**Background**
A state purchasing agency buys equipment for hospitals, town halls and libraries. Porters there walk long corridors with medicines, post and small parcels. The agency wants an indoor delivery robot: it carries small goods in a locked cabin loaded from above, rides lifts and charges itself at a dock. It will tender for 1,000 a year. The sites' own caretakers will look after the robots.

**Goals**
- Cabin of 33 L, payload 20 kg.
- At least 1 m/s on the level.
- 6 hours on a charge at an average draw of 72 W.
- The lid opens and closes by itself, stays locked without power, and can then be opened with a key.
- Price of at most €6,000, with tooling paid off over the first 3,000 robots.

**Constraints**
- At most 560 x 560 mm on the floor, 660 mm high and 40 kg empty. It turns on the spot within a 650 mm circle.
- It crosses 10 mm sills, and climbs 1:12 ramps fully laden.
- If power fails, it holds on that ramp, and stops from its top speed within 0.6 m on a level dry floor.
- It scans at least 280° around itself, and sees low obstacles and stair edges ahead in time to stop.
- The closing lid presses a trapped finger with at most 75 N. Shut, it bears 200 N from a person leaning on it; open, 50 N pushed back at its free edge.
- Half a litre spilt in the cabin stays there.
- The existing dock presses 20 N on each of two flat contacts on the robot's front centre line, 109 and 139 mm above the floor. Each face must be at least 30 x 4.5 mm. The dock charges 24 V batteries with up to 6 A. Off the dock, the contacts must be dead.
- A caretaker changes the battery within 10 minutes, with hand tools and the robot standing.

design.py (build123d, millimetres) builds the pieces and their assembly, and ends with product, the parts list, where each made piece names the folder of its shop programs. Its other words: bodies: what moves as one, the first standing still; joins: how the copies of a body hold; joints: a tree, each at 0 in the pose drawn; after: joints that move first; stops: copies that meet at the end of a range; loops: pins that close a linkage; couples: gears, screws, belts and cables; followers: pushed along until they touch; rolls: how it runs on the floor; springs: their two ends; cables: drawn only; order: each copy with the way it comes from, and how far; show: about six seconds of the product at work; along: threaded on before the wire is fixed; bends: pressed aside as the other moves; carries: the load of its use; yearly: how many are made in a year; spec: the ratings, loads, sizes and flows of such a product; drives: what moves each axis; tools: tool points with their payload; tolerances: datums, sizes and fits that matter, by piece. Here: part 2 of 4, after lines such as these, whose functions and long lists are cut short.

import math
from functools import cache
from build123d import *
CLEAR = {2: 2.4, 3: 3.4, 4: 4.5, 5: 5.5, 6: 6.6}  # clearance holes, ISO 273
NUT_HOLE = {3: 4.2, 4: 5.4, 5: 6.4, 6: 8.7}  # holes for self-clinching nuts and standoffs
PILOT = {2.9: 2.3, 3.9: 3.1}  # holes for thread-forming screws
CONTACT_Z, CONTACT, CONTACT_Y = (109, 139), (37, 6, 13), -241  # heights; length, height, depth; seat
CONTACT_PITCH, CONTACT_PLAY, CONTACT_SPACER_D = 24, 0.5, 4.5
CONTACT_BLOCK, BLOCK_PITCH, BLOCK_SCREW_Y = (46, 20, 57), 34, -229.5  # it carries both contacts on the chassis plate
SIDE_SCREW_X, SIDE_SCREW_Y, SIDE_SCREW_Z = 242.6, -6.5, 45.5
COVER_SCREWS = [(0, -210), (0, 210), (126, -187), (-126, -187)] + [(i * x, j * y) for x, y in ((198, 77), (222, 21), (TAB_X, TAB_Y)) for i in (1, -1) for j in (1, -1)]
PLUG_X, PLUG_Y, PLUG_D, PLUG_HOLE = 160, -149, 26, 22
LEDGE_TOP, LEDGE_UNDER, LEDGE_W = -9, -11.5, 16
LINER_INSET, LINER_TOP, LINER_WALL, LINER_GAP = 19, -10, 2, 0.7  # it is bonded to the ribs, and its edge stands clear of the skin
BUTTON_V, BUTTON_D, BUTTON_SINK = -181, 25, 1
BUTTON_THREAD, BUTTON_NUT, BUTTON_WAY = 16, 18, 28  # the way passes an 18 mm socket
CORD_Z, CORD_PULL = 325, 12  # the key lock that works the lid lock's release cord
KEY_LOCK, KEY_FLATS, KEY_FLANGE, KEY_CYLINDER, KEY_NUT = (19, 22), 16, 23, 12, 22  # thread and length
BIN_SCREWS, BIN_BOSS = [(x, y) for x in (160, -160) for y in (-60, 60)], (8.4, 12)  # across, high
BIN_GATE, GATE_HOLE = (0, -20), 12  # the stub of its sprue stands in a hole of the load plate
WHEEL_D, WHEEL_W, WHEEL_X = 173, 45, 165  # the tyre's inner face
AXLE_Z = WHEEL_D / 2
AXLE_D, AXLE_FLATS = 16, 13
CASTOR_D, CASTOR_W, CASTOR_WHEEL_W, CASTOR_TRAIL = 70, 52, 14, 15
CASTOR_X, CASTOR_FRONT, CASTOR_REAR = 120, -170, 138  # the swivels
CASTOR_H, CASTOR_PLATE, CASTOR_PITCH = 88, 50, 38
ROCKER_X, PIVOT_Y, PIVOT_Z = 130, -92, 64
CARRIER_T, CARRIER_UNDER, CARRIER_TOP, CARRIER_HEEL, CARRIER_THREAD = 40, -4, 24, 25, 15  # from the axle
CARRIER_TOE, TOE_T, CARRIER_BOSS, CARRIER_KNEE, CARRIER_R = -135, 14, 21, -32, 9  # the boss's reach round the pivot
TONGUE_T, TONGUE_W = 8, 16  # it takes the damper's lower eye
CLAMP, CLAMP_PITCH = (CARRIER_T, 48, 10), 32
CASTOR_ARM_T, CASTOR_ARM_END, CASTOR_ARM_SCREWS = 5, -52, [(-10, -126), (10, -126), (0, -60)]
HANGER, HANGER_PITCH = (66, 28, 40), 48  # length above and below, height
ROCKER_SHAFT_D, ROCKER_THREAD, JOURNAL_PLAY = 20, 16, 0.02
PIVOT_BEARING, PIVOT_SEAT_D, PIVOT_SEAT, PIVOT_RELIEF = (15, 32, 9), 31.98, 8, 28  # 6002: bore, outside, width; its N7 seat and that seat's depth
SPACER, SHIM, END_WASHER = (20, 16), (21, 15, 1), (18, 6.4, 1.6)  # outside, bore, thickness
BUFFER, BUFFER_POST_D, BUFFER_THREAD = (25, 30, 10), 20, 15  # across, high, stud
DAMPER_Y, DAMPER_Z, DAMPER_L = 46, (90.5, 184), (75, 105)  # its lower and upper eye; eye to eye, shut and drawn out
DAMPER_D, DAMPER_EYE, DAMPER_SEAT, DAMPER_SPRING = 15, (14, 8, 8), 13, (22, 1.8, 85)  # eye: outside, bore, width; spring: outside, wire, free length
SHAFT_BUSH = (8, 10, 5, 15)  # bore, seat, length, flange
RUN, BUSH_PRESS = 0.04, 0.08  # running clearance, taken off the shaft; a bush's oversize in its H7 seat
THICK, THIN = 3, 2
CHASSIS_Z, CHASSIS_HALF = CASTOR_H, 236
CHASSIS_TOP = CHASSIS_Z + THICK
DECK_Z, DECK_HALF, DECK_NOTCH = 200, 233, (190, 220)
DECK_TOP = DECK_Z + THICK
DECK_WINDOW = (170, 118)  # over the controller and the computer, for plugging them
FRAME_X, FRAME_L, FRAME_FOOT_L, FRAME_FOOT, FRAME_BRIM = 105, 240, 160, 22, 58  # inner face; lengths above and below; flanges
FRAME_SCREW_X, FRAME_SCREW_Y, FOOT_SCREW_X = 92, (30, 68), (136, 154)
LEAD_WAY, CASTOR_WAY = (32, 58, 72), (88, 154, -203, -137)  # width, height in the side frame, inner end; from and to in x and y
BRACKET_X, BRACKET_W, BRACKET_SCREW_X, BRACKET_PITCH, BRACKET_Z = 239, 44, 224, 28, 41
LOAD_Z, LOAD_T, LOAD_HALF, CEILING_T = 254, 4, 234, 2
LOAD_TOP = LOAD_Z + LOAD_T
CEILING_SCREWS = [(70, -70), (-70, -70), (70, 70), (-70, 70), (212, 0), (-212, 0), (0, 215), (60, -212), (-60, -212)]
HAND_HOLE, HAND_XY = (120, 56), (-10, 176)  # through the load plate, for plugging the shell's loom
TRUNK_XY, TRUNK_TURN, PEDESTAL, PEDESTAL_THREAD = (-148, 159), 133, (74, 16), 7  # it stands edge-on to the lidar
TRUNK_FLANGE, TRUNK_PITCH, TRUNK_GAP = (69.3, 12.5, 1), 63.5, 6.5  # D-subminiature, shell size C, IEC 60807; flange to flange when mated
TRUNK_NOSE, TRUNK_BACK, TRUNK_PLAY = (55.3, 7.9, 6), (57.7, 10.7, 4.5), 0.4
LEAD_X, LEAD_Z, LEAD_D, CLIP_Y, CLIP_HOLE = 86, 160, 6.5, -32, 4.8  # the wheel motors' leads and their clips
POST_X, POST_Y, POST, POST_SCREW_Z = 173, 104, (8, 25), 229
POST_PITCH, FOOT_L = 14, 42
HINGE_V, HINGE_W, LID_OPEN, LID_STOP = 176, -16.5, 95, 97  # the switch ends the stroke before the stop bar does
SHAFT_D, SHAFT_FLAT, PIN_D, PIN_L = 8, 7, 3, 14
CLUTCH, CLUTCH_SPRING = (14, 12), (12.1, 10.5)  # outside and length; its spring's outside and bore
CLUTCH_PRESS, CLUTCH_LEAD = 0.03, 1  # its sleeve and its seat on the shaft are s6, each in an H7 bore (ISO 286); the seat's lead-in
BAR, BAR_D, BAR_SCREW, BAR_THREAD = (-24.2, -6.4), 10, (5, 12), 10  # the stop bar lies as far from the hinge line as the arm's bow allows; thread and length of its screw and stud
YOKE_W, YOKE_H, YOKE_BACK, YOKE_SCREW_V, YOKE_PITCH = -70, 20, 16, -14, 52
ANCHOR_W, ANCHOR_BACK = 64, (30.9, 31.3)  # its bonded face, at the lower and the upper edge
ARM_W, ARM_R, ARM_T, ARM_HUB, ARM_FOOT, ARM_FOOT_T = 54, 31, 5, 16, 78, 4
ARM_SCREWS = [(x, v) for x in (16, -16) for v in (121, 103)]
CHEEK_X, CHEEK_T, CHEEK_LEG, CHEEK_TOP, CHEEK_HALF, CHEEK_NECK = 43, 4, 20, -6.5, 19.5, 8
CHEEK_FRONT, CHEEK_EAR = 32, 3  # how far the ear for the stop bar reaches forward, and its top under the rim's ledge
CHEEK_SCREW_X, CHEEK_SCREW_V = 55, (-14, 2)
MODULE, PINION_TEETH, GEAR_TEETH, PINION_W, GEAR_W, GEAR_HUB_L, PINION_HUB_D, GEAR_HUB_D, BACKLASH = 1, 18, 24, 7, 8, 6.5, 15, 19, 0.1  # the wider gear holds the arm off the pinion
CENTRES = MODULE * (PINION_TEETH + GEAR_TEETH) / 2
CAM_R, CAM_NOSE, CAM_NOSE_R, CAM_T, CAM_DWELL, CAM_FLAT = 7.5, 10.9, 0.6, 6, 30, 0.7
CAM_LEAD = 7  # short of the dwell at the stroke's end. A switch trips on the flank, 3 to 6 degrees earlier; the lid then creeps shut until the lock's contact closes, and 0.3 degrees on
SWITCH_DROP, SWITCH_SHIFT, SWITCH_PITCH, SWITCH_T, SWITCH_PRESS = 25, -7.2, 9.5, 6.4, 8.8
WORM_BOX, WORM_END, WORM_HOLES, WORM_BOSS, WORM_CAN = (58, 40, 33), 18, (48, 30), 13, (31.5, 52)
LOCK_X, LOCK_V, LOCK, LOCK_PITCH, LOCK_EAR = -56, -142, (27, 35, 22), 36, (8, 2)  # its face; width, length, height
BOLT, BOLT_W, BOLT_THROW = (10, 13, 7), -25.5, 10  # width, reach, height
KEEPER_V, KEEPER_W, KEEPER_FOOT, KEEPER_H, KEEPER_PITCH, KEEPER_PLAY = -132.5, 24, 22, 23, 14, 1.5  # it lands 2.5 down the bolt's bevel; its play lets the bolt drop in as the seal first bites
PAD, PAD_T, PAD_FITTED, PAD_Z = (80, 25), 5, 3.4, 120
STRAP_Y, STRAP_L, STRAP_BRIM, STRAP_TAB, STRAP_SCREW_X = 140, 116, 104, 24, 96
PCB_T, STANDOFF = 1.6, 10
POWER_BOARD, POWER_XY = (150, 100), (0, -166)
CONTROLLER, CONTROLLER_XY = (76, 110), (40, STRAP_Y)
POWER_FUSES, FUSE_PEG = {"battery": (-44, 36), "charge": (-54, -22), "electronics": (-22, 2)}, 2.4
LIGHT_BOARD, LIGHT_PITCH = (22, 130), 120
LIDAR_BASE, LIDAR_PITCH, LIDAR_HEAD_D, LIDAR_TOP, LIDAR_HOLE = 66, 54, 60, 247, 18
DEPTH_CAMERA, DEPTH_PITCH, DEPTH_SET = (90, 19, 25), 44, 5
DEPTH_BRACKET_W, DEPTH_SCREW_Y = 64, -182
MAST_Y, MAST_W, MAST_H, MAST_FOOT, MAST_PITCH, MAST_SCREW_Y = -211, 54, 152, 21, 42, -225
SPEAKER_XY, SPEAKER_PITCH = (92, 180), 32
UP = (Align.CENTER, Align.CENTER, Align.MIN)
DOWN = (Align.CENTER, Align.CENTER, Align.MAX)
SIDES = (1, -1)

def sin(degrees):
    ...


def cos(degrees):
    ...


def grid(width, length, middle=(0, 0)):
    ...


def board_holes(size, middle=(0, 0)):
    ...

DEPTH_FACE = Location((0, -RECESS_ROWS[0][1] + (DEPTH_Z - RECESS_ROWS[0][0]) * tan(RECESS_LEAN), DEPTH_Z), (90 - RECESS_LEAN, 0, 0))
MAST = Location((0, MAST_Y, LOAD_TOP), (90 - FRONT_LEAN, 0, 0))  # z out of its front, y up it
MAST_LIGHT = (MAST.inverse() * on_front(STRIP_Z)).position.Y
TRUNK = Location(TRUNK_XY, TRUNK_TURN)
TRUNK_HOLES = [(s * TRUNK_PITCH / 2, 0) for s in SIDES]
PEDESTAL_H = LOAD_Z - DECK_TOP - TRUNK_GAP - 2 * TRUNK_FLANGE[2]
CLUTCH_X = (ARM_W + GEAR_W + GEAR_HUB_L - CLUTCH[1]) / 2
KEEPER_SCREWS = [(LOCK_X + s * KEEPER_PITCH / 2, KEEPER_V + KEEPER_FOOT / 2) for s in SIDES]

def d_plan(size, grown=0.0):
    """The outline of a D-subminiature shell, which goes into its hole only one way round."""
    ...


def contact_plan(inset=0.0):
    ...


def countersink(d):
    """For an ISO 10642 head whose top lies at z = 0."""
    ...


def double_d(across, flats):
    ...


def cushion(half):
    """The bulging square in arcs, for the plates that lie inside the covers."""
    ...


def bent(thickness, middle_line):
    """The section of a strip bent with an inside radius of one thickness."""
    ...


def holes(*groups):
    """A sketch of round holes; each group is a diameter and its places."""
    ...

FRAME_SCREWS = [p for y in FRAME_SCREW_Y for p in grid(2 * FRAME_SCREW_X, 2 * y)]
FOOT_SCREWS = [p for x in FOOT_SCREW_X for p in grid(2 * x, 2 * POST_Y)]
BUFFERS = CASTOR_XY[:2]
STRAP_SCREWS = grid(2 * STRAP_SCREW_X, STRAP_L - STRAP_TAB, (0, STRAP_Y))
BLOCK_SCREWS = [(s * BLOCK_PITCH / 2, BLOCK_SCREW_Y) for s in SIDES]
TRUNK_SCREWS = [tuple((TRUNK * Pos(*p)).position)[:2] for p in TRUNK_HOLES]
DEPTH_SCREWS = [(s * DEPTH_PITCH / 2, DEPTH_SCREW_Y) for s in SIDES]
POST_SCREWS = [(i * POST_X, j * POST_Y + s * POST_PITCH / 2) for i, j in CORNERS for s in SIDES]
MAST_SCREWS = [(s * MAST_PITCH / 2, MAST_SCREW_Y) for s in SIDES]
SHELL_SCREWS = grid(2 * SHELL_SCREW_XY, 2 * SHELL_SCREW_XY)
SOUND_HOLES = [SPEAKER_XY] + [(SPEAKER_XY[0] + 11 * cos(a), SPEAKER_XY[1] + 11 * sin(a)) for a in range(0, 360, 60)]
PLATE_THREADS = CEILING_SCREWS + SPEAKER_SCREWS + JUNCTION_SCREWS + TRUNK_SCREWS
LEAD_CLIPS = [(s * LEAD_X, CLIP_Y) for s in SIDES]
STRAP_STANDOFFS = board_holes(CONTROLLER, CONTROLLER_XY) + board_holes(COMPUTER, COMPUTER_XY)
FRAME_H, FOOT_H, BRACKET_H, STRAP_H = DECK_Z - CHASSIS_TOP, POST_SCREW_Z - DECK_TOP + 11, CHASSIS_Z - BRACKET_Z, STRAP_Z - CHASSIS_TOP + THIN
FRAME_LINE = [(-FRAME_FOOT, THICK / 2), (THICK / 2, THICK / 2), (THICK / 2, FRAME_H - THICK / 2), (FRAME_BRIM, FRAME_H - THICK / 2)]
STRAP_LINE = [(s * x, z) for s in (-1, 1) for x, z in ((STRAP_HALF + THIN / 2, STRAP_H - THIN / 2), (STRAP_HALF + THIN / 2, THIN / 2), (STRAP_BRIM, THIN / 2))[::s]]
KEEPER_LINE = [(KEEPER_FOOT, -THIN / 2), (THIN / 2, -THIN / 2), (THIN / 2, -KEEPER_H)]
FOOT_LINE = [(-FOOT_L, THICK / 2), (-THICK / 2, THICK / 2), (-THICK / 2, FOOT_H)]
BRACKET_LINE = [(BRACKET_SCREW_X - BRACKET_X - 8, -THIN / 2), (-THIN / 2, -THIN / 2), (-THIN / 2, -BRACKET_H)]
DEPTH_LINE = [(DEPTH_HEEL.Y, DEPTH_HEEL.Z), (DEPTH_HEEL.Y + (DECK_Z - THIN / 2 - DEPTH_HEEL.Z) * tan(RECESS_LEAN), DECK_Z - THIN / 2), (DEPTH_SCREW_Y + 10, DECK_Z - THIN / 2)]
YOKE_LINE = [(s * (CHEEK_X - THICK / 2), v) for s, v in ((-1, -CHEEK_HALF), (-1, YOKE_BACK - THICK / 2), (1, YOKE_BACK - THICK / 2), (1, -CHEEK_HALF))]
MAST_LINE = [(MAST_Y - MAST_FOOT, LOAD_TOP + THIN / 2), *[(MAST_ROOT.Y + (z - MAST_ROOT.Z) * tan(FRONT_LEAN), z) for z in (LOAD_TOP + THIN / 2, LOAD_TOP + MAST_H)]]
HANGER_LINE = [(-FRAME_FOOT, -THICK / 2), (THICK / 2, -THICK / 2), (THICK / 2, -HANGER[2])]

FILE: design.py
def make_battery_strap():
    """A tunnel over the battery, lined with pads; it carries the controller and the computer."""
    with BuildPart() as strap:
        extrude(Plane.XZ * bent(THIN, STRAP_LINE), STRAP_L / 2, both=True)
        extrude(Pos(0, -STRAP_Y) * holes((CLEAR[5], STRAP_SCREWS)), THIN, mode=Mode.SUBTRACT)
        extrude(Pos(0, -STRAP_Y) * holes((NUT_HOLE[3], STRAP_STANDOFFS)), STRAP_H, mode=Mode.SUBTRACT)
        with BuildSketch(Plane.YZ):
            RectangleRounded(STRAP_L - 2 * STRAP_TAB, 24, 4)  # clears the castors' screws
        extrude(amount=STRAP_BRIM, both=True, mode=Mode.SUBTRACT)
    return strap.part


def make_side_frame():
    """A wall from post to post that braces the deck and takes the damper's upper eye; one piece serves both sides. Its inner face is x = 0."""
    low, high = 12, FRAME_H - 24  # where its ends slant
    with BuildPart() as frame:
        extrude(Plane.XZ * bent(THICK, FRAME_LINE), FRAME_L / 2, both=True)
        with BuildSketch(Plane.YZ):
            for s in SIDES:
                Polygon(*[(s * y / 2, z) for y, z in ((FRAME_FOOT_L, 0), (FRAME_L, 0), (FRAME_L, high), (FRAME_FOOT_L, low))][::s], align=None)
            RectangleRounded(LEAD_WAY[0], 2 * LEAD_WAY[1], 10)  # for the leads of the wheel's motor and brake
            with Locations(*[(s * DAMPER_Y, DAMPER_Z[1] - CHASSIS_TOP) for s in SIDES]):
                Circle(NUT_HOLE[5] / 2)
        extrude(amount=FRAME_FOOT, both=True, mode=Mode.SUBTRACT)
        extrude(holes((NUT_HOLE[5], [(x - FRAME_X, y) for x, y in FRAME_SCREWS + FOOT_SCREWS if x > 0])), FRAME_H, mode=Mode.SUBTRACT)
    return frame.part


def make_rocker_hanger():
    """It carries one end of the rocker shaft under the chassis plate. Its inner face is x = 0, its top z = 0."""
    above, below, high = HANGER
    with BuildPart() as hanger:
        extrude(Plane.XZ * bent(THICK, HANGER_LINE), above / 2, both=True)
        extrude(holes((CLEAR[5], [(FRAME_SCREW_X - FRAME_X, s * HANGER_PITCH / 2) for s in SIDES])), -THICK, mode=Mode.SUBTRACT)
        with BuildSketch(Plane.YZ):
            with Locations((0, PIVOT_Z - CHASSIS_Z)):
                Circle(PIVOT_BEARING[0] / 2 + 0.15)
            for s in SIDES:
                Polygon(*[(s * above / 2, -12), (s * below / 2, -high), (s * above / 2, -high)][::s], align=None)
        extrude(amount=THICK, mode=Mode.SUBTRACT)
    return hanger.part


def make_lock_keeper():
    """It hangs under the lid and takes the bolt. Its face toward the lock is y = 0, its seat z = 0."""
    wide, high = BOLT[0] + 3, BOLT[2] + 1.3 + KEEPER_PLAY
    with BuildPart() as keeper:
        extrude(Plane.YZ * bent(THIN, KEEPER_LINE), KEEPER_W / 2, both=True)
        extrude(holes((CLEAR[3], [(x - LOCK_X, v - KEEPER_V) for x, v in KEEPER_SCREWS])), -THIN, mode=Mode.SUBTRACT)
        with BuildSketch(Plane.XZ):
            with Locations((0, BOLT_W - LINER_TOP + LINER_WALL + (high - BOLT[2]) / 2 - KEEPER_PLAY)):
                RectangleRounded(wide, high, 1)
        extrude(amount=-THIN, mode=Mode.SUBTRACT)
    return keeper.part


def make_post_foot():
    """The face that the post lies against is x = 0."""
    with BuildPart() as foot:
        extrude(Plane.XZ * bent(THICK, FOOT_LINE), POST[1] / 2, both=True)
        extrude(holes((CLEAR[5], [(x - POST_X + POST[0] / 2, 0) for x in FOOT_SCREW_X])), THICK, mode=Mode.SUBTRACT)
        extrude(Plane.YZ * holes((NUT_HOLE[6], [(0, POST_SCREW_Z - DECK_TOP)])), -THICK, mode=Mode.SUBTRACT)
    return foot.part


def make_skirt_bracket():
    """Its outer face is x = 0, its top z = 0."""
    with BuildPart() as bracket:
        extrude(Plane.XZ * bent(THIN, BRACKET_LINE), BRACKET_W / 2, both=True)
        extrude(holes((NUT_HOLE[4], [(BRACKET_SCREW_X - BRACKET_X, s * BRACKET_PITCH / 2) for s in SIDES])), -THIN, mode=Mode.SUBTRACT)
        with BuildSketch(Plane.YZ):
            with Locations((0, SIDE_SCREW_Z - CHASSIS_Z)):
                Circle(NUT_HOLE[3] / 2)
            for s in SIDES:
                Polygon(*[(s * BRACKET_W / 2, -14), (s * 6, -BRACKET_H), (s * BRACKET_W / 2, -BRACKET_H)][::s], align=None)
        extrude(amount=-THIN, mode=Mode.SUBTRACT)
    return bracket.part


def make_deck():
    with BuildPart() as deck:
        extrude(cushion(DECK_HALF), THICK)
        with BuildSketch():
            with Locations((0, -DECK_NOTCH[1] - 20)):
                RectangleRounded(DECK_NOTCH[0], 40, 8)  # room for the depth camera's recess
            with Locations((0, -135)):
                SlotOverall(190, 50)  # air from the electrics, and a way to the power board's plugs
            with Locations((0, STRAP_Y - 1)):
                RectangleRounded(*DECK_WINDOW, 10)
            with Locations(TRUNK):
                RectangleRounded(TRUNK_PITCH - 12, TRUNK_BACK[1], 3)  # for the trunk's cables
        extrude(amount=THICK, mode=Mode.SUBTRACT)
        extrude(holes((NUT_HOLE[4], COVER_SCREWS), (CLEAR[5], FOOT_SCREWS), (CLEAR[6], BUFFERS), (CLEAR[4], DEPTH_SCREWS), (CLEAR[3], grid(LIDAR_PITCH, LIDAR_PITCH) + TRUNK_SCREWS),
                      (LIDAR_HOLE, [(0, 0)]), (CLIP_HOLE, LEAD_CLIPS), (PLUG_HOLE, [(s * PLUG_X, PLUG_Y) for s in SIDES])), THICK, mode=Mode.SUBTRACT)
    return deck.part


def make_depth_bracket():
    behind = DEPTH_SET + DEPTH_CAMERA[2]
    with BuildPart() as bracket:
        extrude(Plane.YZ * bent(THIN, DEPTH_LINE), DEPTH_BRACKET_W / 2, both=True)
        extrude(Pos(0, 0, DECK_Z) * holes((NUT_HOLE[4], DEPTH_SCREWS)), -THIN, mode=Mode.SUBTRACT)
        extrude(DEPTH_FACE * Pos(0, 0, -behind) * holes((CLEAR[3], [(s * DEPTH_PITCH / 2, 0) for s in SIDES])), THIN + 1, both=True, mode=Mode.SUBTRACT)
    return bracket.part


def make_load_plate():
    with BuildPart() as plate:
        extrude(cushion(LOAD_HALF), LOAD_T)
        extrude(holes((NUT_HOLE[4], MAST_SCREWS), (CLEAR[4], BIN_SCREWS), (CLEAR[5], SHELL_SCREWS), (3, PLATE_THREADS), (30, [SPEAKER_XY]), (GATE_HOLE, [BIN_GATE])), LOAD_T, mode=Mode.SUBTRACT)
        with BuildSketch():
            with Locations(HAND_XY):
                RectangleRounded(*HAND_HOLE, 15)
            add(TRUNK * d_plan(TRUNK_BACK, TRUNK_PLAY))
        extrude(amount=LOAD_T, mode=Mode.SUBTRACT)
        with Locations(*[(x, y, LOAD_T) for x, y in POST_SCREWS]):
            add(countersink(4), mode=Mode.SUBTRACT)
    return plate.part


def make_slot_ceiling():
    with BuildPart() as ceiling:
        extrude(cushion(LOAD_HALF), CEILING_T)
        extrude(holes((9, BIN_SCREWS + MAST_SCREWS), (CLEAR[3], CEILING_SCREWS), (6, SOUND_HOLES)), CEILING_T, mode=Mode.SUBTRACT)
        with BuildSketch():
            with Locations(*grid(2 * POST_X, 2 * POST_Y)):
                Rectangle(POST[0] + 1, POST[1] + 1)
            with Locations(*SHELL_SCREWS):
                Circle(7)  # the shell's screws bear on the load plate
            with Locations(TRUNK):
                RectangleRounded(TRUNK_FLANGE[0] + 2, TRUNK_FLANGE[1] + 2, 2)
        extrude(amount=CEILING_T, mode=Mode.SUBTRACT)
    return ceiling.part


def make_light_mast():
    with BuildPart() as mast:
        extrude(Plane.YZ * bent(THIN, MAST_LINE), MAST_W / 2, both=True)
        extrude(Pos(0, 0, LOAD_TOP) * holes((CLEAR[4], MAST_SCREWS)), THIN, mode=Mode.SUBTRACT)
        extrude(MAST * holes((NUT_HOLE[3], [(0, MAST_LIGHT + s * LIGHT_PITCH / 2) for s in SIDES])), THIN + 1, both=True, mode=Mode.SUBTRACT)
    return mast.part


def make_battery_pad():
    """Foam with a slip film on its face."""
    with BuildPart() as pad:
        with BuildSketch():
            RectangleRounded(*PAD, 4)
        extrude(amount=PAD_T)  # squeezed by a third when fitted
    return pad.part


# ==== Rockers. The carrier is drawn about the wheel's axle

PIVOT = (PIVOT_Y, PIVOT_Z - AXLE_Z)
CASTOR_ARM_SEAT, TONGUE_EYE = CASTOR_H - AXLE_Z, (DAMPER_Y, DAMPER_Z[0] - AXLE_Z)
BUFFER_Z = CASTOR_H + CASTOR_ARM_T + BUFFER[1]
BUFFER_POST_L, DAMPER_FITTED = DECK_Z - BUFFER_Z, DAMPER_Z[1] - DAMPER_Z[0]
DAMPER_X = ROCKER_X - (TONGUE_T + DAMPER_EYE[2]) / 2
DAMPER_SPACER_L = DAMPER_X - DAMPER_EYE[2] / 2 - FRAME_X - THICK
SPACER_L = CARRIER_T - 2 * PIVOT_SEAT
BEARING_END = ROCKER_X + SPACER_L / 2 + PIVOT_BEARING[2]
ROCKER_SHAFT_END = BEARING_END - 0.5  # short of the bearing's face, so that the screw clamps hanger, shim, rings and spacer on the shoulder


def rocked(length):
    """The rocker's angle at which its damper is so long from eye to eye."""
    lower, upper = (math.hypot(DAMPER_Y - PIVOT_Y, z - PIVOT_Z) for z in DAMPER_Z)
    opening = lambda side: math.degrees(math.acos((lower**2 + upper**2 - side**2) / (2 * lower * upper)))
    return round(opening(DAMPER_FITTED) - opening(length), 2)


ROCK = [rocked(length) for length in DAMPER_L[::-1]]  # the damper's ends are its stops; they take a sill of 15


def make_rocker_shaft():
    with BuildPart() as shaft:
        Cylinder((PIVOT_BEARING[0] - JOURNAL_PLAY) / 2, 2 * ROCKER_SHAFT_END)
        chamfer(shaft.edges().filter_by(GeomType.CIRCLE), 0.8)
        Cylinder(ROCKER_SHAFT_D / 2, 2 * FRAME_X)
        with Locations(Plane.XY.offset(ROCKER_SHAFT_END), (-Plane.XY).offset(ROCKER_SHAFT_END)):
            Cylinder(3, ROCKER_THREAD, align=DOWN, mode=Mode.SUBTRACT)  # M6
            Cylinder(2.5, ROCKER_THREAD + 4, align=DOWN, mode=Mode.SUBTRACT)
    return shaft.part


def carrier_outline():
    """From the rear: a tongue for the damper, a block for the axle, a boss round the pivot, and a toe under the castor arm."""
    (y, z), end, tongue, toe = PIVOT, DAMPER_Y + TONGUE_W / 2, CARRIER_UNDER + TONGUE_W, CASTOR_ARM_SEAT - TOE_T
    above = [(end, tongue), (CARRIER_HEEL, tongue), (CARRIER_HEEL, CARRIER_TOP), (-CARRIER_HEEL, CARRIER_TOP), (CASTOR_ARM_END + CARRIER_R - 1, CASTOR_ARM_SEAT), (CARRIER_TOE, CASTOR_ARM_SEAT)]
    below = [(CARRIER_TOE, toe), (y - CARRIER_BOSS, toe), (y - CARRIER_BOSS, z - CARRIER_BOSS), (y + CARRIER_BOSS - 4, z - CARRIER_BOSS), (CARRIER_KNEE, CARRIER_UNDER), (end, CARRIER_UNDER)]
    with BuildSketch() as outline:
        Polygon(*above, *below, align=None)
        near = lambda *points: [outline.vertices().sort_by_distance((*p, 0))[0] for p in points]
        fillet(near(above[1], above[4], below[1], below[4]), CARRIER_R)
        fillet(near(below[2], below[3]), CARRIER_BOSS - 6)
    return outline.sketch


def make_wheel_carrier():
    with BuildPart() as carrier:
        with BuildSketch(Plane.YZ):
            add(carrier_outline())
            Rectangle(AXLE_D + 0.2, AXLE_FLATS, mode=Mode.SUBTRACT)  # its roof takes the axle's upper flat
            with Locations(PIVOT):
                Circle(SPACER[0] / 2 + 0.5, mode=Mode.SUBTRACT)
        extrude(amount=CARRIER_T / 2, both=True)
        with Locations(*[Location((s * CARRIER_T / 2, *PIVOT), (0, s * 90, 0)) for s in SIDES]):
            Cylinder(PIVOT_SEAT_D / 2, PIVOT_SEAT, align=DOWN, mode=Mode.SUBTRACT)
            Cylinder(PIVOT_RELIEF / 2, PIVOT_SEAT + 1, align=DOWN, mode=Mode.SUBTRACT)
            Cone(PIVOT_SEAT_D / 2, PIVOT_SEAT_D / 2 + 0.5, 0.5, align=DOWN, mode=Mode.SUBTRACT)
        with Locations(*[(s * (CARRIER_T + TONGUE_T) / 4, CARRIER_HEEL, 0) for s in SIDES]):
            Box((CARRIER_T - TONGUE_T) / 2, DAMPER_Y, 3 * CARRIER_TOP, align=(Align.CENTER, Align.MIN, Align.CENTER), mode=Mode.SUBTRACT)  # leaves the tongue
        with Locations(Location((0, *TONGUE_EYE), (0, 90, 0))):
            Hole(2.5)  # M5
        with Locations(*[(0, s * CLAMP_PITCH / 2, CARRIER_UNDER) for s in SIDES], *[Location((x, y, CASTOR_ARM_SEAT), (180, 0, 0)) for x, y in CASTOR_ARM_SCREWS]):
            Cylinder(3, CARRIER_THREAD, align=UP, mode=Mode.SUBTRACT)  # M6
            Cylinder(2.5, CARRIER_THREAD + 2, align=UP, mode=Mode.SUBTRACT)
    return carrier.part


def make_castor_arm():
    """It carries the front castor on the wheel carrier; turned over, it serves the other side."""
    half, x = CASTOR_PLATE / 2 + 2, CASTOR_X - ROCKER_X
    with BuildPart() as arm:
        with BuildSketch() as outline:
            Polygon((CARRIER_T / 2, CASTOR_ARM_END), (-CARRIER_T / 2, CASTOR_ARM_END), (-CARRIER_T / 2, CASTOR_FRONT + half), (x - half, CASTOR_FRONT + half), (x - half, CASTOR_FRONT - half), (CARRIER_T / 2, CASTOR_FRONT - half), align=None)
            fillet(outline.vertices(), 4)
            add(holes((CLEAR[6], CASTOR_ARM_SCREWS), (CLEAR[5], grid(CASTOR_PITCH, CASTOR_PITCH, (x, CASTOR_FRONT)))), mode=Mode.SUBTRACT)
        extrude(amount=CASTOR_ARM_T / 2, both=True, dir=(0, 0, 1))
    return arm.part


def make_axle_clamp():
    with BuildPart() as clamp:
        with BuildSketch():
            Rectangle(CLAMP[0], CLAMP[1])
            with Locations(*[(0, s * CLAMP_PITCH / 2) for s in SIDES]):
                Circle(CLEAR[6] / 2, mode=Mode.SUBTRACT)
        extrude(amount=-CLAMP[2])
    return clamp.part


def tube(outside, bore, length):
    with BuildPart() as ring:
        Cylinder(outside / 2, length, align=UP)
        Cylinder(bore / 2, length, align=UP, mode=Mode.SUBTRACT)
    return ring.part


def make_bearing_spacer():
    return tube(*SPACER, SPACER_L)


def pivot_ring(outer):
    bore, seat, width = PIVOT_BEARING
    parting = bore + 0.32 * (seat - bore)
    return tube(seat, parting + 0.7, width) if outer else tube(parting, bore, width)


def make_buffer():
    """Bought; it hangs from z = 0 by its stud."""
    across, high, stud = BUFFER
    return turned((0, -high), (across / 2, -high), (across / 2, 0), (3, 0), (3, stud), (0, stud))


def make_buffer_post():
    with BuildPart() as post:
        Cylinder(BUFFER_POST_D / 2, BUFFER_POST_L, align=UP)
        chamfer(post.edges().filter_by(GeomType.CIRCLE), 0.5)
        with Locations(Plane.XY.offset(BUFFER_POST_L), -Plane.XY):
            Cylinder(3, BUFFER_THREAD, align=DOWN, mode=Mode.SUBTRACT)  # M6
            Cylinder(2.5, BUFFER_THREAD + 4, align=DOWN, mode=Mode.SUBTRACT)
    return post.part


# The coil-over damper is bought. Body and rod are each drawn about their eye, whose axis is x

PISTON, DAMPER_ROD_D, DAMPER_END = (12, 8), 4, 4  # across and long; the wall at the bore's lower end
DAMPER_BORE = (DAMPER_SEAT + 1, DAMPER_SEAT + 1 + PISTON[1] + DAMPER_L[1] - DAMPER_L[0])  # from the upper eye


def damper_end(way):
    """An eye with the spring's seat, which lies above (1) or below it (-1)."""
    outside, bore, width = DAMPER_EYE
    with BuildPart() as end:
        with BuildSketch(Plane.YZ):
            Circle(outside / 2)
            with Locations((0, way * DAMPER_SEAT / 2)):
                Rectangle(bore + 2, DAMPER_SEAT)
            Circle(bore / 2 + 0.03, mode=Mode.SUBTRACT)
        extrude(amount=width / 2 - 0.2, both=True)
        with Locations((0, 0, way * (DAMPER_SEAT - 1))):
            Cylinder(DAMPER_SPRING[0] / 2 + 1, 2)
    return end.part


def make_damper_body():
    start, end = DAMPER_BORE
    with BuildPart() as body:
        add(damper_end(-1))
        add(turned((0, -start), (PISTON[0] / 2, -start), (PISTON[0] / 2, -end), (DAMPER_ROD_D / 2 + 0.03, -end), (DAMPER_ROD_D / 2 + 0.03, -end - DAMPER_END),
                   (DAMPER_D / 2, -end - DAMPER_END), (DAMPER_D / 2, -DAMPER_SEAT), (0, -DAMPER_SEAT)))
    return body.part

def make_damper_rod():
    top, r = DAMPER_L[0] - DAMPER_BORE[0], PISTON[0] / 2 - 0.03
    with BuildPart() as rod:
        add(damper_end(1))
        add(turned((0, DAMPER_SEAT), (DAMPER_ROD_D / 2, DAMPER_SEAT), (DAMPER_ROD_D / 2, top - PISTON[1]), (r, top - PISTON[1]), (r, top), (0, top)))
    return rod.part


def make_damper_spring():
    outside, wire, _ = DAMPER_SPRING
    return tube(outside, outside - 2 * wire, DAMPER_FITTED - 2 * DAMPER_SEAT)


# ==== Post, trunk pedestal and charging contacts

POST_L, POST_THREAD, CONTACT_THREAD = LOAD_Z - DECK_TOP, 10, 7


def make_post():
    with BuildPart() as post:
        Box(*POST, POST_L, align=UP)
        chamfer(post.edges().filter_by(Axis.Y).group_by(Axis.Z)[0], 0.8)  # leads it past the foot
        with Locations(*[(0, s * POST_PITCH / 2, POST_L) for s in SIDES]):
            Cylinder(2, POST_THREAD, align=DOWN, mode=Mode.SUBTRACT)  # M4
            Cylinder(1.65, POST_THREAD + 3, align=DOWN, mode=Mode.SUBTRACT)
        with Locations(Location((0, 0, POST_SCREW_Z - DECK_TOP), (0, 90, 0))):
            Hole(CLEAR[6] / 2)
    return post.part


def pedestal_section():
    with BuildSketch() as section:
        RectangleRounded(*PEDESTAL, 3)
        add(d_plan(TRUNK_BACK, TRUNK_PLAY), mode=Mode.SUBTRACT)
    return section.sketch


def make_trunk_pedestal():
    """It holds the trunk's socket up to the load plate, and hides its cables."""
    with BuildPart() as pedestal:
        extrude(pedestal_section(), PEDESTAL_H, dir=(0, 0, 1))
        with Locations(Plane.XY.offset(PEDESTAL_H), -Plane.XY):
            with Locations(*TRUNK_HOLES):
                Cylinder(1.5, PEDESTAL_THREAD, align=DOWN, mode=Mode.SUBTRACT)  # M3
                Cylinder(1.25, PEDESTAL_THREAD + 2, align=DOWN, mode=Mode.SUBTRACT)
    return pedestal.part


BLOCK_PILOT = 15
BLOCK_PILOTS = [(x, y - CONTACT_Y) for x, y in BLOCK_SCREWS]
BLOCK_HOLES = [(d, [(s * CONTACT_PITCH / 2, z - CHASSIS_TOP) for z in CONTACT_Z]) for s, d in zip(SIDES, (CLEAR[3], CONTACT_SPACER_D + 0.2))]


def make_contact_block():
    """The contacts lie against y = 0; a brass spacer leads from each through the block to its lug."""
    with BuildPart() as block:
        Box(*CONTACT_BLOCK, align=(Align.CENTER, Align.MIN, Align.MIN))
        extrude(Plane.XZ * holes(*BLOCK_HOLES), -CONTACT_BLOCK[1], mode=Mode.SUBTRACT)
        extrude(holes((PILOT[3.9], BLOCK_PILOTS)), BLOCK_PILOT, mode=Mode.SUBTRACT)
    return block.part


def make_charging_contact():
    with BuildPart() as contact:
        extrude(contact_plan(), CONTACT[2])
        chamfer(contact.edges().group_by(Axis.Z)[-1], 0.4)
        with Locations(*[(s * CONTACT_PITCH / 2, 0, 0) for s in SIDES]):
            Cylinder(1.5, CONTACT_THREAD, align=UP, mode=Mode.SUBTRACT)  # M3
            Cylinder(1.25, CONTACT_THREAD + 1.2, align=UP, mode=Mode.SUBTRACT)
    return contact.part


# ==== Lid drive. Cheeks and arm are drawn about the hinge line, which is x

WORM_SCREWS = [(v, w) for v, w in grid(WORM_HOLES[1], WORM_HOLES[0], (0, WORM_END - WORM_BOX[0] / 2 - CENTRES))]
SWITCH_SCREWS = [(SWITCH_SHIFT + s * SWITCH_PITCH / 2, -SWITCH_DROP) for s in SIDES]
YOKE_SCREW = (YOKE_SCREW_V, YOKE_W)
SPOKE = LID_STOP - math.degrees(math.atan(BAR[0] / BAR[1]) - math.asin((BAR_D + ARM_T) / 2 / math.hypot(*BAR)))  # rearward from straight down
CHEEK_ROOF, CHEEK_STEP = CHEEK_TOP - HINGE_W, WORM_END - CENTRES - 0.5
CHEEK_LOW, CHEEK_REAR = YOKE_W - YOKE_H / 2, {1: CHEEK_HALF, -1: CHEEK_NECK}
CHEEK_HOLES = {1: [(WORM_BOSS + 1, [(0, -CENTRES)]), (CLEAR[4], [*WORM_SCREWS, YOKE_SCREW]), (BAR_SCREW[0], [BAR])],
               -1: [(2, SWITCH_SCREWS), (CLEAR[4], [YOKE_SCREW]), (CLEAR[BAR_SCREW[0]], [BAR])]}


def cheek_section(side):
    return [(side * x, w) for x, w in ((0, CHEEK_LOW), (CHEEK_T, CHEEK_LOW), (CHEEK_T, CHEEK_ROOF - CHEEK_T), (CHEEK_LEG, CHEEK_ROOF - CHEEK_T), (CHEEK_LEG, CHEEK_ROOF), (0, CHEEK_ROOF))][::side]


def cheek(side):
    """A length of angle: the plate carries a bush and an end of the stop bar, the leg is screwed under the rim."""
    with BuildPart() as angle:
        with BuildSketch(Plane.XZ.offset(CHEEK_FRONT)):
            Polygon(*cheek_section(side), align=None)
        extrude(amount=-CHEEK_FRONT - CHEEK_REAR[side])
        with Locations((0, -CHEEK_HALF, CHEEK_EAR)):
            Box(2 * CHEEK_LEG, CHEEK_FRONT, CHEEK_ROOF, align=(Align.CENTER, Align.MAX, Align.MIN), mode=Mode.SUBTRACT)  # clears the rim's ledge
        if side > 0:
            with Locations((0, CHEEK_NECK, CHEEK_STEP)):
                Box(CHEEK_LEG, CHEEK_HALF, CHEEK_HALF, align=Align.MIN, mode=Mode.SUBTRACT)  # clears the shell's shoulder
        extrude(Plane.YZ * holes((SHAFT_BUSH[1], [(0, 0)]), *CHEEK_HOLES[side]), side * CHEEK_T, mode=Mode.SUBTRACT)
        extrude(Pos(0, 0, CHEEK_ROOF) * holes((CLEAR[3], [(side * (CHEEK_SCREW_X - CHEEK_X), v) for v in CHEEK_SCREW_V])), -CHEEK_T, mode=Mode.SUBTRACT)
    return angle.part


def make_motor_cheek():
    return cheek(1)


def make_switch_cheek():
    return cheek(-1)


def make_hinge_yoke():
    """It ties the cheeks' lower ends to the shell, so that the lid's torque doesn't twist the rim."""
    with BuildPart() as yoke:
        extrude(bent(THICK, YOKE_LINE), YOKE_H / 2, both=True)
        extrude(Plane.YZ * holes((NUT_HOLE[4], [(YOKE_SCREW_V, 0)])), CHEEK_X, both=True, mode=Mode.SUBTRACT)
        extrude(Plane.XZ * holes((CLEAR[4], [(s * YOKE_PITCH / 2, 0) for s in SIDES])), -YOKE_BACK, mode=Mode.SUBTRACT)
    return yoke.part


ANCHOR_SECTION = [(YOKE_BACK, -YOKE_H / 2), (ANCHOR_BACK[0], -YOKE_H / 2), (ANCHOR_BACK[1], YOKE_H / 2), (YOKE_BACK, YOKE_H / 2)]


def make_yoke_anchor():
    with BuildPart() as anchor:
        with BuildSketch(Plane.YZ):
            Polygon(*ANCHOR_SECTION, align=None)
        extrude(amount=ANCHOR_W / 2, both=True)
        extrude(Plane.XZ * holes((PILOT[3.9], [(s * YOKE_PITCH / 2, 0) for s in SIDES])), -2 * YOKE_BACK, mode=Mode.SUBTRACT)
    return anchor.part


def make_stop_bar():
    """The outer end of the arm's spoke meets it when the lid is pushed back. It is screwed onto a flush stud in the motor cheek, and ties the two cheeks."""
    with BuildPart() as bar:
        Cylinder(BAR_D / 2, 2 * CHEEK_X)
        chamfer(bar.edges().filter_by(GeomType.CIRCLE), 0.4)
        with Locations(Plane.XY.offset(CHEEK_X), (-Plane.XY).offset(CHEEK_X)):
            Cylinder(BAR_SCREW[0] / 2, BAR_THREAD, align=DOWN, mode=Mode.SUBTRACT)  # M5
            Cylinder(2.1, BAR_THREAD + 3, align=DOWN, mode=Mode.SUBTRACT)
    return bar.part


def arm_section():
    """A gooseneck: hub, spoke, a bow that swings clear of the rim's edge, and the foot under the lid."""
    top = LINER_TOP - LINER_WALL - HINGE_W
    with BuildSketch() as neck:
        Circle(ARM_R + ARM_T)
        Circle(ARM_R, mode=Mode.SUBTRACT)
        with Locations((0, top)):
            Rectangle(4 * ARM_R, 2 * ARM_R, align=(Align.CENTER, Align.MIN), mode=Mode.SUBTRACT)
        with Locations(Location((0, 0), SPOKE) * Pos(ARM_T / 2, 0)):
            Rectangle(2 * ARM_R, 4 * ARM_R, align=(Align.MIN, Align.CENTER), mode=Mode.SUBTRACT)
        with Locations(Location((0, 0), SPOKE)):
            Rectangle(ARM_T, ARM_R + 2, align=(Align.CENTER, Align.MAX))
        Circle(ARM_HUB / 2)
        with Locations((-ARM_FOOT, top)):
            Rectangle(ARM_FOOT - ARM_R - 2, ARM_FOOT_T, align=(Align.MIN, Align.MAX))
        fillet(neck.vertices().sort_by(Axis.X)[:-1], 1.5)
        fillet(neck.vertices().sort_by(Axis.X)[-1], ARM_T)  # the knee
    return neck.sketch


def make_hinge_arm():
    with BuildPart() as arm:
        extrude(Plane.YZ * arm_section(), ARM_W / 2, both=True)
        with Locations(*[Location((s * ARM_W / 2, 0, 0), (0, s * 90, 0)) for s in SIDES]):
            CounterSinkHole(SHAFT_D / 2, SHAFT_D / 2 + 0.5, ARM_W, 90)  # H7
        Cylinder(PIN_D / 2, ARM_HUB + 1, rotation=(90, 0, 0), mode=Mode.SUBTRACT)
        extrude(holes((CLEAR[3], [(x, v - HINGE_V) for x, v in ARM_SCREWS])), ARM_R, mode=Mode.SUBTRACT)
    return arm.part


SHAFT_L = 2 * (CHEEK_X + CHEEK_T) - 0.6
CAMS_X = 1.1 + CAM_T - CHEEK_X  # where the two cams meet
FLAT_ANGLE = 180 + LID_OPEN / 2  # the flat that times both cams faces away from the middle of the stroke


def make_hinge_shaft():
    """Quenched and tempered bar, as sold: it bears the stop bar's force too. The clutch is pressed on a raised seat, and passes the journal freely."""
    with BuildPart() as shaft:
        Cylinder((SHAFT_D - RUN) / 2, SHAFT_L)
        chamfer(shaft.edges().filter_by(GeomType.CIRCLE), 0.6)
        with Locations((0, 0, CLUTCH_X + CLUTCH[1])):
            Cylinder((SHAFT_D + CLUTCH_PRESS) / 2, CLUTCH[1], align=DOWN)
            Cone((SHAFT_D + CLUTCH_PRESS) / 2, (SHAFT_D - RUN) / 2, CLUTCH_LEAD, align=UP)
        with Locations(Rot(0, 0, -FLAT_ANGLE) * Rot(90, 0, 0)):
            Hole(PIN_D / 2)
        with Locations((SHAFT_D / 2 - CAM_FLAT, 0, CAMS_X)):
            Box(SHAFT_D, SHAFT_D, 2 * CAM_T, align=(Align.MIN, Align.CENTER, Align.CENTER), mode=Mode.SUBTRACT)
    return shaft.part


def involute_teeth(count):
    pitch = MODULE * count / 2
    base, root, tip = pitch * cos(20), pitch - 1.25 * MODULE, pitch + MODULE
    unwound = lambda r: math.degrees(math.sqrt((r / base) ** 2 - 1) - math.acos(base / r))
    half = lambda r: math.degrees((math.pi * MODULE / 2 - BACKLASH) / pitch / 2) + unwound(pitch) - unwound(max(r, base))
    with BuildSketch() as teeth:
        with BuildLine():
            for k in range(count):
                at = lambda r, s, step=0: (r * cos(360 * (k + step) / count + s * half(r)), r * sin(360 * (k + step) / count + s * half(r)))
                for s in SIDES:
                    Line(at(root, s), at(base, s))
                    ThreePointArc(at(base, s), at((base + tip) / 2, s), at(tip, s))
                RadiusArc(at(tip, -1), at(tip, 1), -tip)
                RadiusArc(at(root, 1), at(root, -1, 1), -root)
        make_face()
    return teeth.sketch


def spur_gear(count, wide, hub, bore, lead_in):
    with BuildPart() as gear:
        extrude(involute_teeth(count), wide)
        Cylinder(hub / 2, wide + GEAR_HUB_L, align=UP)
        extrude(bore, wide + GEAR_HUB_L, mode=Mode.SUBTRACT)  # H7
        with Locations(Plane.XY.offset(wide + GEAR_HUB_L), -Plane.XY):
            Cone(lead_in / 2 - 1.5, lead_in / 2 + 0.3, 1.8, align=DOWN, mode=Mode.SUBTRACT)
    return gear.part


def make_lid_gear():
    """It drives the shaft through a wrap-spring clutch that passes 1.5 N m lifting and 0.5 N m closing: with its weight, the lid presses a finger at the rear edge with 60 N at most."""
    return spur_gear(GEAR_TEETH, GEAR_W, GEAR_HUB_D, holes((CLUTCH[0], [(0, 0)])), CLUTCH[0])


def pinion_bore():
    with BuildSketch() as bore:
        Circle(SHAFT_D / 2)
        with Locations((SHAFT_FLAT, 0)):
            Rectangle(SHAFT_D, SHAFT_D, mode=Mode.SUBTRACT)  # the flat of the motor's shaft
    return bore.sketch


def make_lid_pinion():
    with BuildPart() as pinion:
        add(spur_gear(PINION_TEETH, PINION_W, PINION_HUB_D, pinion_bore(), SHAFT_D))
        with Locations((0, 0, PINION_W + GEAR_HUB_L / 2)):
            Cylinder(2, PINION_HUB_D / 2, rotation=(0, 90, 0), align=UP, mode=Mode.SUBTRACT)  # M4 set screw
    return pinion.part


def cam_plan():
    """A steep flank up to a dwell, and another down again; the set screw lies along x."""
    reach = CAM_NOSE - CAM_NOSE_R
    flank = math.degrees(math.acos((CAM_R - CAM_NOSE_R) / reach))
    middle = LID_OPEN / 2 + CAM_LEAD + CAM_DWELL / 2 - 180
    polar = lambda r, angle: Vector(r * cos(middle + angle), r * sin(middle + angle))
    with BuildSketch() as outline:
        with BuildLine():
            ThreePointArc(polar(CAM_R, CAM_DWELL / 2 + flank), polar(CAM_R, 180), polar(CAM_R, -CAM_DWELL / 2 - flank))
            ThreePointArc(*[polar(CAM_NOSE, k * CAM_DWELL / 2) for k in (-1, 0, 1)])
            for s in SIDES:
                corner = [polar(reach, s * CAM_DWELL / 2) + polar(CAM_NOSE_R, s * (CAM_DWELL + k * flank) / 2) for k in range(3)]
                ThreePointArc(*corner)
                Line(corner[-1], polar(CAM_R, s * (CAM_DWELL / 2 + flank)))
        make_face()
    return outline.sketch


def make_switch_cam():
    with BuildPart() as cam:
        extrude(cam_plan(), CAM_T, dir=(0, 0, 1))
        with Locations(Plane.XY.offset(CAM_T), -Plane.XY):
            CounterSinkHole(SHAFT_D / 2, SHAFT_D / 2 + 0.4, CAM_T, 90)  # H7
        with Locations((0, 0, CAM_T / 2)):
            Cylinder(1.5, CAM_R, rotation=(0, 90, 0), align=UP, mode=Mode.SUBTRACT)  # M3 set screw
    return cam.part


# ==== Circuit boards


def bare_board(size, screws):
    with BuildPart() as board:
        with BuildSketch():
            RectangleRounded(*size, 3)
            with Locations(*screws):
                Circle(1.6, mode=Mode.SUBTRACT)
        extrude(amount=PCB_T)
    return board.part


LIGHT_HOLES = [(0, s * LIGHT_PITCH / 2) for s in SIDES]


def make_power_board():
    with BuildPart() as board:
        add(bare_board(POWER_BOARD, board_holes(POWER_BOARD)))
        with Locations(*POWER_FUSES.values()):
            Hole(FUSE_PEG / 2)  # pegs of the fuse holders
    return board.part


def make_controller_board():
    return bare_board(CONTROLLER, board_holes(CONTROLLER))


def make_light_board():
    return bare_board(LIGHT_BOARD, LIGHT_HOLES)


# ==== Hub motor, bought

HUB_D, HUB_BORE, HUB_COVER_T, HUB_STACK = 130, 116, 3, (11, 33)
STATOR_D, STATOR_YOKE, STATOR_TEETH, MAGNETS = 105, 70, 27, 30
BRAKE_D, BRAKE_BACK, BRAKE_DISC = 84, -14, (78, 46, 3)  # the disc's outside, bore and thickness
HUB_BEARINGS = {"cover": (17, 35, 10, -4), "drum": (12, 28, 8, 33)}  # 6003 and 6001: bore, outside, width, place


def turned(*profile):
    """A solid of revolution about z from its points (radius, z)."""
    with BuildPart() as solid:
        with BuildSketch(Plane.XZ):
            Polygon(*profile, align=None)
        revolve(axis=Axis.Z)
    return solid.part


def make_hub_axle():
    end, shoulder = ROCKER_X - CARRIER_T / 2 - WHEEL_X, ROCKER_X + CARRIER_T / 2 - WHEEL_X
    with BuildPart() as axle:
        add(turned((4, end), (AXLE_D / 2 - 0.5, end), (AXLE_D / 2, end + 0.5), (AXLE_D / 2, shoulder), (8.5, shoulder), (8.5, 6), (10, 6), (10, 33), (6, 33), (6, 41), (0, 41), (0, 12), (4, 12)))
        with Locations(*[(s * (AXLE_FLATS / 2 + 5), 0, shoulder) for s in SIDES]):
            Box(10, AXLE_D, shoulder - end, align=DOWN, mode=Mode.SUBTRACT)
        with Locations((0, 0, 8.5)):
            Cylinder(2.2, 11, rotation=(90, 0, 0), align=UP, mode=Mode.SUBTRACT)  # the lead comes out here
    return axle.part


@cache
def make_hub_stator():
    with BuildPart() as stator:
        with BuildSketch(Plane.XY.offset(HUB_STACK[0])):
            Circle(STATOR_D / 2)
            Circle(STATOR_D / 2 - 2.5, mode=Mode.SUBTRACT)
            with PolarLocations(STATOR_D / 2, STATOR_TEETH, 180 / STATOR_TEETH):
                Rectangle(8, 2, mode=Mode.SUBTRACT)
            with PolarLocations((STATOR_D + STATOR_YOKE) / 4 - 1, STATOR_TEETH):
                Rectangle((STATOR_D - STATOR_YOKE) / 2, 4)
            Circle(STATOR_YOKE / 2)
            Circle(10, mode=Mode.SUBTRACT)
        extrude(amount=HUB_STACK[1] - HUB_STACK[0])
        with Locations((0, 0, HUB_STACK[1])):
            Cylinder(STATOR_YOKE / 2 - 8, 10, align=DOWN, mode=Mode.SUBTRACT)
    return stator.part


def make_hub_winding():
    stack, middle = HUB_STACK[1] - HUB_STACK[0], sum(HUB_STACK) / 2
    with BuildPart() as coil:
        with BuildSketch(Plane.YZ.offset(STATOR_YOKE / 2 + 1)):
            with Locations((0, middle)):
                SlotOverall(stack + 9, 8, rotation=90)
                Rectangle(4, stack, mode=Mode.SUBTRACT)
        extrude(amount=13)
    with BuildPart() as winding:
        with PolarLocations(0, STATOR_TEETH):
            add(coil.part)
        with Locations((0, 0, HUB_STACK[0] - 3)):
            add(tube(STATOR_YOKE + 6, STATOR_YOKE - 2, 2))  # the phase links
    return winding.part


def make_hub_sensor_board():
    with BuildPart() as board:
        with BuildSketch(Plane.XY.offset(HUB_STACK[0])):
            SlotArc(CenterArc((0, 0), 27, -150, 120), 11)
        extrude(amount=-PCB_T)
        with Locations((0, 0, HUB_STACK[0] - PCB_T)):
            with PolarLocations(24, 3, -120, 90):
                Box(4, 4, 1.2, align=DOWN)
    return board.part


def make_hub_encoder_ring():
    with BuildPart() as ring:
        with Locations((0, 0, HUB_COVER_T)):
            add(tube(52, 42, 4))
    return ring.part


def make_hub_magnets():
    with BuildPart() as magnets:
        with BuildSketch(Plane.XY.offset(HUB_STACK[0] - 1)):
            Circle(HUB_BORE / 2)
            Circle(STATOR_D / 2 + 0.5, mode=Mode.SUBTRACT)
            with PolarLocations(STATOR_D / 2, MAGNETS):
                Rectangle(6, 0.8, mode=Mode.SUBTRACT)
        extrude(amount=HUB_STACK[1] - HUB_STACK[0] + 2)
    return magnets.part


def make_hub_drum():
    _, seat, width, z = HUB_BEARINGS["drum"]
    with BuildPart() as drum:
        add(turned((HUB_BORE / 2, HUB_COVER_T), (HUB_D / 2, HUB_COVER_T), (HUB_D / 2, WHEEL_W), (0, WHEEL_W), (0, z + width + 1), (seat / 2 - 2, z + width + 1), (seat / 2 - 2, z + width),
                   (seat / 2, z + width), (seat / 2, z), (seat / 2 + 4, z), (seat / 2 + 4, z + width + 1), (HUB_BORE / 2, z + width + 1)))
        with Locations((0, 0, z + width + 1)):
            with PolarLocations((HUB_BORE + seat) / 4 + 2, 9):
                Box((HUB_BORE - seat) / 2 - 2, 2.5, 3, align=DOWN)
    return drum.part


def make_hub_cover():
    bore, seat, width, z = HUB_BEARINGS["cover"]
    with BuildPart() as cover:
        add(turned((bore / 2 + 0.3, z - 2), (21, z - 2), (23, 0), (HUB_D / 2, 0), (HUB_D / 2, HUB_COVER_T), (21, HUB_COVER_T), (21, z + width), (seat / 2, z + width), (seat / 2, z),
                   (seat / 2 - 2, z), (seat / 2 - 2, z - 0.5), (bore / 2 + 0.3, z - 0.5)))
        with PolarLocations((HUB_D + HUB_BORE) / 4, 6):
            Cylinder(3.3, 2.2, align=DOWN)  # the heads of its six screws
    return cover.part


def make_hub_brake():
    """Fast on the axle. Its springs press the armature on the disc unless its coil has current."""
    r, (outside, bore, thick) = BRAKE_D / 2, BRAKE_DISC
    return turned((8.5, BRAKE_BACK), (r, BRAKE_BACK), (r, -0.5), (outside / 2 + 1, -0.5), (outside / 2 + 1, -thick - 0.2), (bore / 2, -thick - 0.2), (bore / 2, -6.5), (8.5, -6.5))


def make_hub_brake_disc():
    with BuildPart() as disc:
        with Locations((0, 0, -BRAKE_DISC[2])):
            add(tube(*BRAKE_DISC))
    return disc.part


def bearing_ring(which, outer):
    bore, seat, width, z = HUB_BEARINGS[which]
    parting = bore + 0.32 * (seat - bore)
    with BuildPart() as ring:
        with Locations((0, 0, z)):
            add(tube(seat, parting + 0.2, width) if outer else tube(parting, bore, width))
    return ring.part


def make_tyre():
    with BuildPart() as tyre:
        Cylinder(WHEEL_D / 2, WHEEL_W, align=UP)
        fillet(tyre.edges().filter_by(GeomType.CIRCLE), 3)
        Hole(HUB_D / 2)
    return tyre.part


# ==== Twin-wheel castor, bought: its plate seats at z = 0 and the wheels trail toward +x

CASTOR_SEAT, CASTOR_RACE, CASTOR_PIN, CASTOR_AXLE_Z = 2.5, 7, 8, CASTOR_D / 2 - CASTOR_H


def make_castor_mount():
    with BuildPart() as mount:
        with BuildSketch():
            RectangleRounded(CASTOR_PLATE, CASTOR_PLATE, 5)
            with GridLocations(CASTOR_PITCH, CASTOR_PITCH, 2, 2):
                Circle(CLEAR[5] / 2, mode=Mode.SUBTRACT)
        extrude(amount=-CASTOR_SEAT)
        Cylinder(17, CASTOR_SEAT + CASTOR_RACE, align=DOWN)  # ball race
        Cylinder(CASTOR_PIN / 2, 40, align=DOWN)
    return mount.part


def make_castor_hood():
    web = CASTOR_W - 2 * CASTOR_WHEEL_W - 0.6
    with BuildPart() as hood:
        with Locations((0, 0, -CASTOR_SEAT - CASTOR_RACE - 0.1)):
            Cylinder(web / 2 - 0.5, 45, align=DOWN)
        with Locations(Location((CASTOR_TRAIL, 0, CASTOR_AXLE_Z), (90, 0, 0))):
            Cylinder(CASTOR_D / 2 - 7, web)
            Cylinder(4, CASTOR_W - 8)  # axle
        with Locations(*[(CASTOR_TRAIL + s * (CASTOR_D / 4 + 2), 0, CASTOR_AXLE_Z - 7) for s in SIDES]):
            Box(CASTOR_D / 2, web - 5, CASTOR_D / 2, align=DOWN, mode=Mode.SUBTRACT)  # cored from below, on each side of a rib
        Cylinder(CASTOR_PIN / 2 + 0.1, 40.2, align=DOWN, mode=Mode.SUBTRACT)
    return hood.part


def make_castor_wheel():
    """z points outward from its inner face."""
    with BuildPart() as wheel:
        Cylinder(CASTOR_D / 2, CASTOR_WHEEL_W, align=UP)
        fillet(wheel.edges().filter_by(GeomType.CIRCLE), 2)
        Cylinder(4.1, CASTOR_WHEEL_W - 3.9, align=UP, mode=Mode.SUBTRACT)
    return wheel.part


# ==== Worm gear motor, bought: it seats at z = 0, the shaft points to +z, the can lies at -x.


def make_worm_gearbox():
    middle = WORM_END - WORM_BOX[0] / 2
    with BuildPart() as gearbox:
        with Locations((middle, 0, 0)):
            Box(*WORM_BOX, align=DOWN)
        fillet(gearbox.edges().filter_by(Axis.Z), 3)
        Cylinder(WORM_BOSS / 2, 1, align=UP)
        Hole(SHAFT_D / 2 + 0.05)
        with Locations(*grid(*WORM_HOLES, (middle, 0))):
            Cylinder(2, 6, align=DOWN, mode=Mode.SUBTRACT)
    return gearbox.part


def make_worm_motor():
    back = WORM_END - WORM_BOX[0] - WORM_CAN[1]
    with BuildPart() as motor:
        with Locations(Location((back, 0, -WORM_BOX[2] / 2), (0, 90, 0))):
            Cylinder(WORM_CAN[0] / 2, WORM_CAN[1], align=UP)
            fillet(motor.faces().sort_by(Axis.X)[0].edges(), 1.5)
            Cylinder(6.3, 2.4, align=DOWN)
            with Locations((0, 10.4, 0), (0, -10.4, 0)):
                Box(2.8, 0.5, 8, align=DOWN)  # solder tags
    return motor.part


def make_worm_shaft():
    with BuildPart() as shaft:
        with Locations((0, 0, -WORM_BOX[2])):
            Cylinder(SHAFT_D / 2, WORM_BOX[2] + 15, align=UP)
        chamfer(shaft.edges().filter_by(GeomType.CIRCLE), 0.4)
        with Locations((SHAFT_FLAT, 0, 3)):
            Box(SHAFT_D, SHAFT_D, 12, align=UP, mode=Mode.SUBTRACT)
    return shaft.part


# ==== Switches and buttons, bought

LEVER_HINGE, LEVER_LIFT = (-8.6, 7.6, SWITCH_T / 2), 12.5


def make_switch_case():
    with BuildPart() as case:
        with Locations((0, 2.2, 0)):
            Box(19.8, 10.2, SWITCH_T, align=UP)
        with Locations(*[(s * SWITCH_PITCH / 2, 0, 0) for s in SIDES]):
            Hole(1.175)
        with Locations(LEVER_HINGE):
            Cylinder(0.65, 3.8, mode=Mode.SUBTRACT)
        with Locations(*[(x, -6.1, SWITCH_T / 2) for x in (-8, 0.8, 8)]):
            Box(0.5, 6.4, 3.2)  # terminals
    return case.part


def make_switch_lever():
    """About its hinge, lying along x."""
    with BuildPart() as lever:
        Cylinder(0.6, 3.6)
        with Locations((8, 0, 0)):
            Box(16, 0.3, 3.6)
        with Locations((16, 2, 1.65), (16, 2, -1.65)):
            Box(2, 4.3, 0.3)
        with Locations((16, 3.4, 0)):
            Cylinder(2.4, 3)
    return lever.part


def make_orange_button_body():
    with BuildPart() as body:
        add(turned((0, -22), (7, -22), (7, -12), (BUTTON_THREAD / 2, -12), (BUTTON_THREAD / 2, 0), (BUTTON_D / 2, 0), (BUTTON_D / 2, 1.2), (BUTTON_D / 2 - 1, 1.2), (BUTTON_D / 2 - 1, 0.4), (6.1, 0.4), (6.1, -6), (0, -6)))
    return body.part


def make_orange_button():
    r = BUTTON_D / 2 - 1.2
    with BuildPart() as button:
        with BuildSketch(Plane.XZ):
            with BuildLine():
                Polyline((0, 2.8), (0, -4), (6, -4), (6, 1.2), (r, 1.2), (r, 1.8))
                TangentArc((0, 2.8), (r, 1.8), tangent=(1, 0))
            make_face()
        revolve(axis=Axis.Z)
    return button.part


def panel_nut(flats, thread, height=3):
    with BuildPart() as nut:
        with BuildSketch():
            RegularPolygon(flats / 2, 6, major_radius=False)
            Circle(thread / 2, mode=Mode.SUBTRACT)
        extrude(amount=-height)
    return nut.part


def make_panel_button_body():
    with BuildPart() as body:
        add(turned((0, -26), (7, -26), (7, -15), (8, -15), (8, 0), (9, 0), (9, 1.2), (8.2, 2), (6.1, 2), (6.1, -3.1), (0, -3.1)))
        with Locations(*[(x, 0, -26) for x in (-4, 0, 4)]):
            Box(0.5, 2.8, 7, align=DOWN)
    return body.part


def make_panel_button():
    return turned((0, -0.5), (6, -0.5), (6, 2.05), (5.75, 2.3), (0, 2.3))


def make_stop_body():
    return turned((0, -9.5), (8, -9.5), (8, 0), (10, 0), (10, 4), (9, 5), (6.7, 5), (6.7, 0), (0, 0))


def make_stop_head():
    with BuildPart() as head:
        with Locations((0, 0, 13)):
            Cylinder(15, 14, align=UP)
        fillet(head.edges().group_by(Axis.Z)[-1], 7)
        with Locations((0, 0, 4.2)):
            Cylinder(6.55, 9, align=UP)
    return head.part


def make_stop_contacts():
    with BuildPart() as contacts:
        with Locations((0, 0, -9.5)):
            Box(17.8, 17.8, 18.5, align=DOWN)
        with Locations(*[(x, y, -28) for x, y in grid(9, 10)]):
            Box(2.8, 0.5, 6, align=DOWN)  # solder tags
    return contacts.part


def make_key_lock_body():
    (across, long), bore = KEY_LOCK, KEY_CYLINDER / 2 + 0.05
    with BuildPart() as body:
        extrude(double_d(across, KEY_FLATS), -long)
        Cone(KEY_FLANGE / 2, KEY_FLANGE / 2 - 1.5, 2, align=UP)
        add(turned((0, 2), (0, -long), (3, -long), (3, 2 - long), (bore + 0.9, 2 - long), (bore + 0.9, 4 - long + CORD_PULL), (bore, 4 - long + CORD_PULL), (bore, 2)), mode=Mode.SUBTRACT)
    return body.part


def make_key_cylinder():
    """Its key frees it, and it is drawn out with the cord."""
    long, r = KEY_LOCK[1], KEY_CYLINDER / 2
    with BuildPart() as cylinder:
        add(turned((0, 2 - long), (r + 0.8, 2 - long), (r + 0.8, 4 - long), (r, 4 - long), (r, 2), (0, 2)))
        with Locations((0, 0, 2)):
            Box(1.6, 7, 12, align=DOWN, mode=Mode.SUBTRACT)  # keyway
    return cylinder.part


# ==== Solenoid lock, bought: it seats at z = 0, its face is y = 0 and the bolt points to +y.

BOLT_Z, BOLT_TAIL = BOLT_W - LEDGE_UNDER, 16


def make_lock_case():
    with BuildPart() as case:
        Box(*LOCK, align=(Align.CENTER, Align.MAX, Align.MAX))
        with BuildSketch():
            with Locations((0, LOCK_EAR[0] / 2 - LOCK[1])):
                SlotCenterToCenter(LOCK_PITCH, LOCK_EAR[0])
                with GridLocations(LOCK_PITCH, 0, 2, 1):
                    Circle(CLEAR[3] / 2, mode=Mode.SUBTRACT)
        extrude(amount=-LOCK_EAR[1])
        with Locations((0, 0, BOLT_Z)):
            Box(BOLT[0] + 0.2, BOLT_TAIL + BOLT_THROW, BOLT[2] + 0.2, align=(Align.CENTER, Align.MAX, Align.CENTER), mode=Mode.SUBTRACT)
    return case.part


def make_lock_bolt():
    """Its bevel lets the lid snap shut without power."""
    wide, reach, high = BOLT
    with BuildPart() as bolt:
        with Locations((0, -BOLT_TAIL, BOLT_Z)):
            Box(wide, BOLT_TAIL + reach, high, align=(Align.CENTER, Align.MIN, Align.CENTER))
        chamfer(bolt.edges().filter_by(Axis.X).group_by(Axis.Y)[-1].sort_by(Axis.Z)[-1], high - 0.5)
    return bolt.part



LIDAR_BASE_H, SCAN_Z = 22, 237
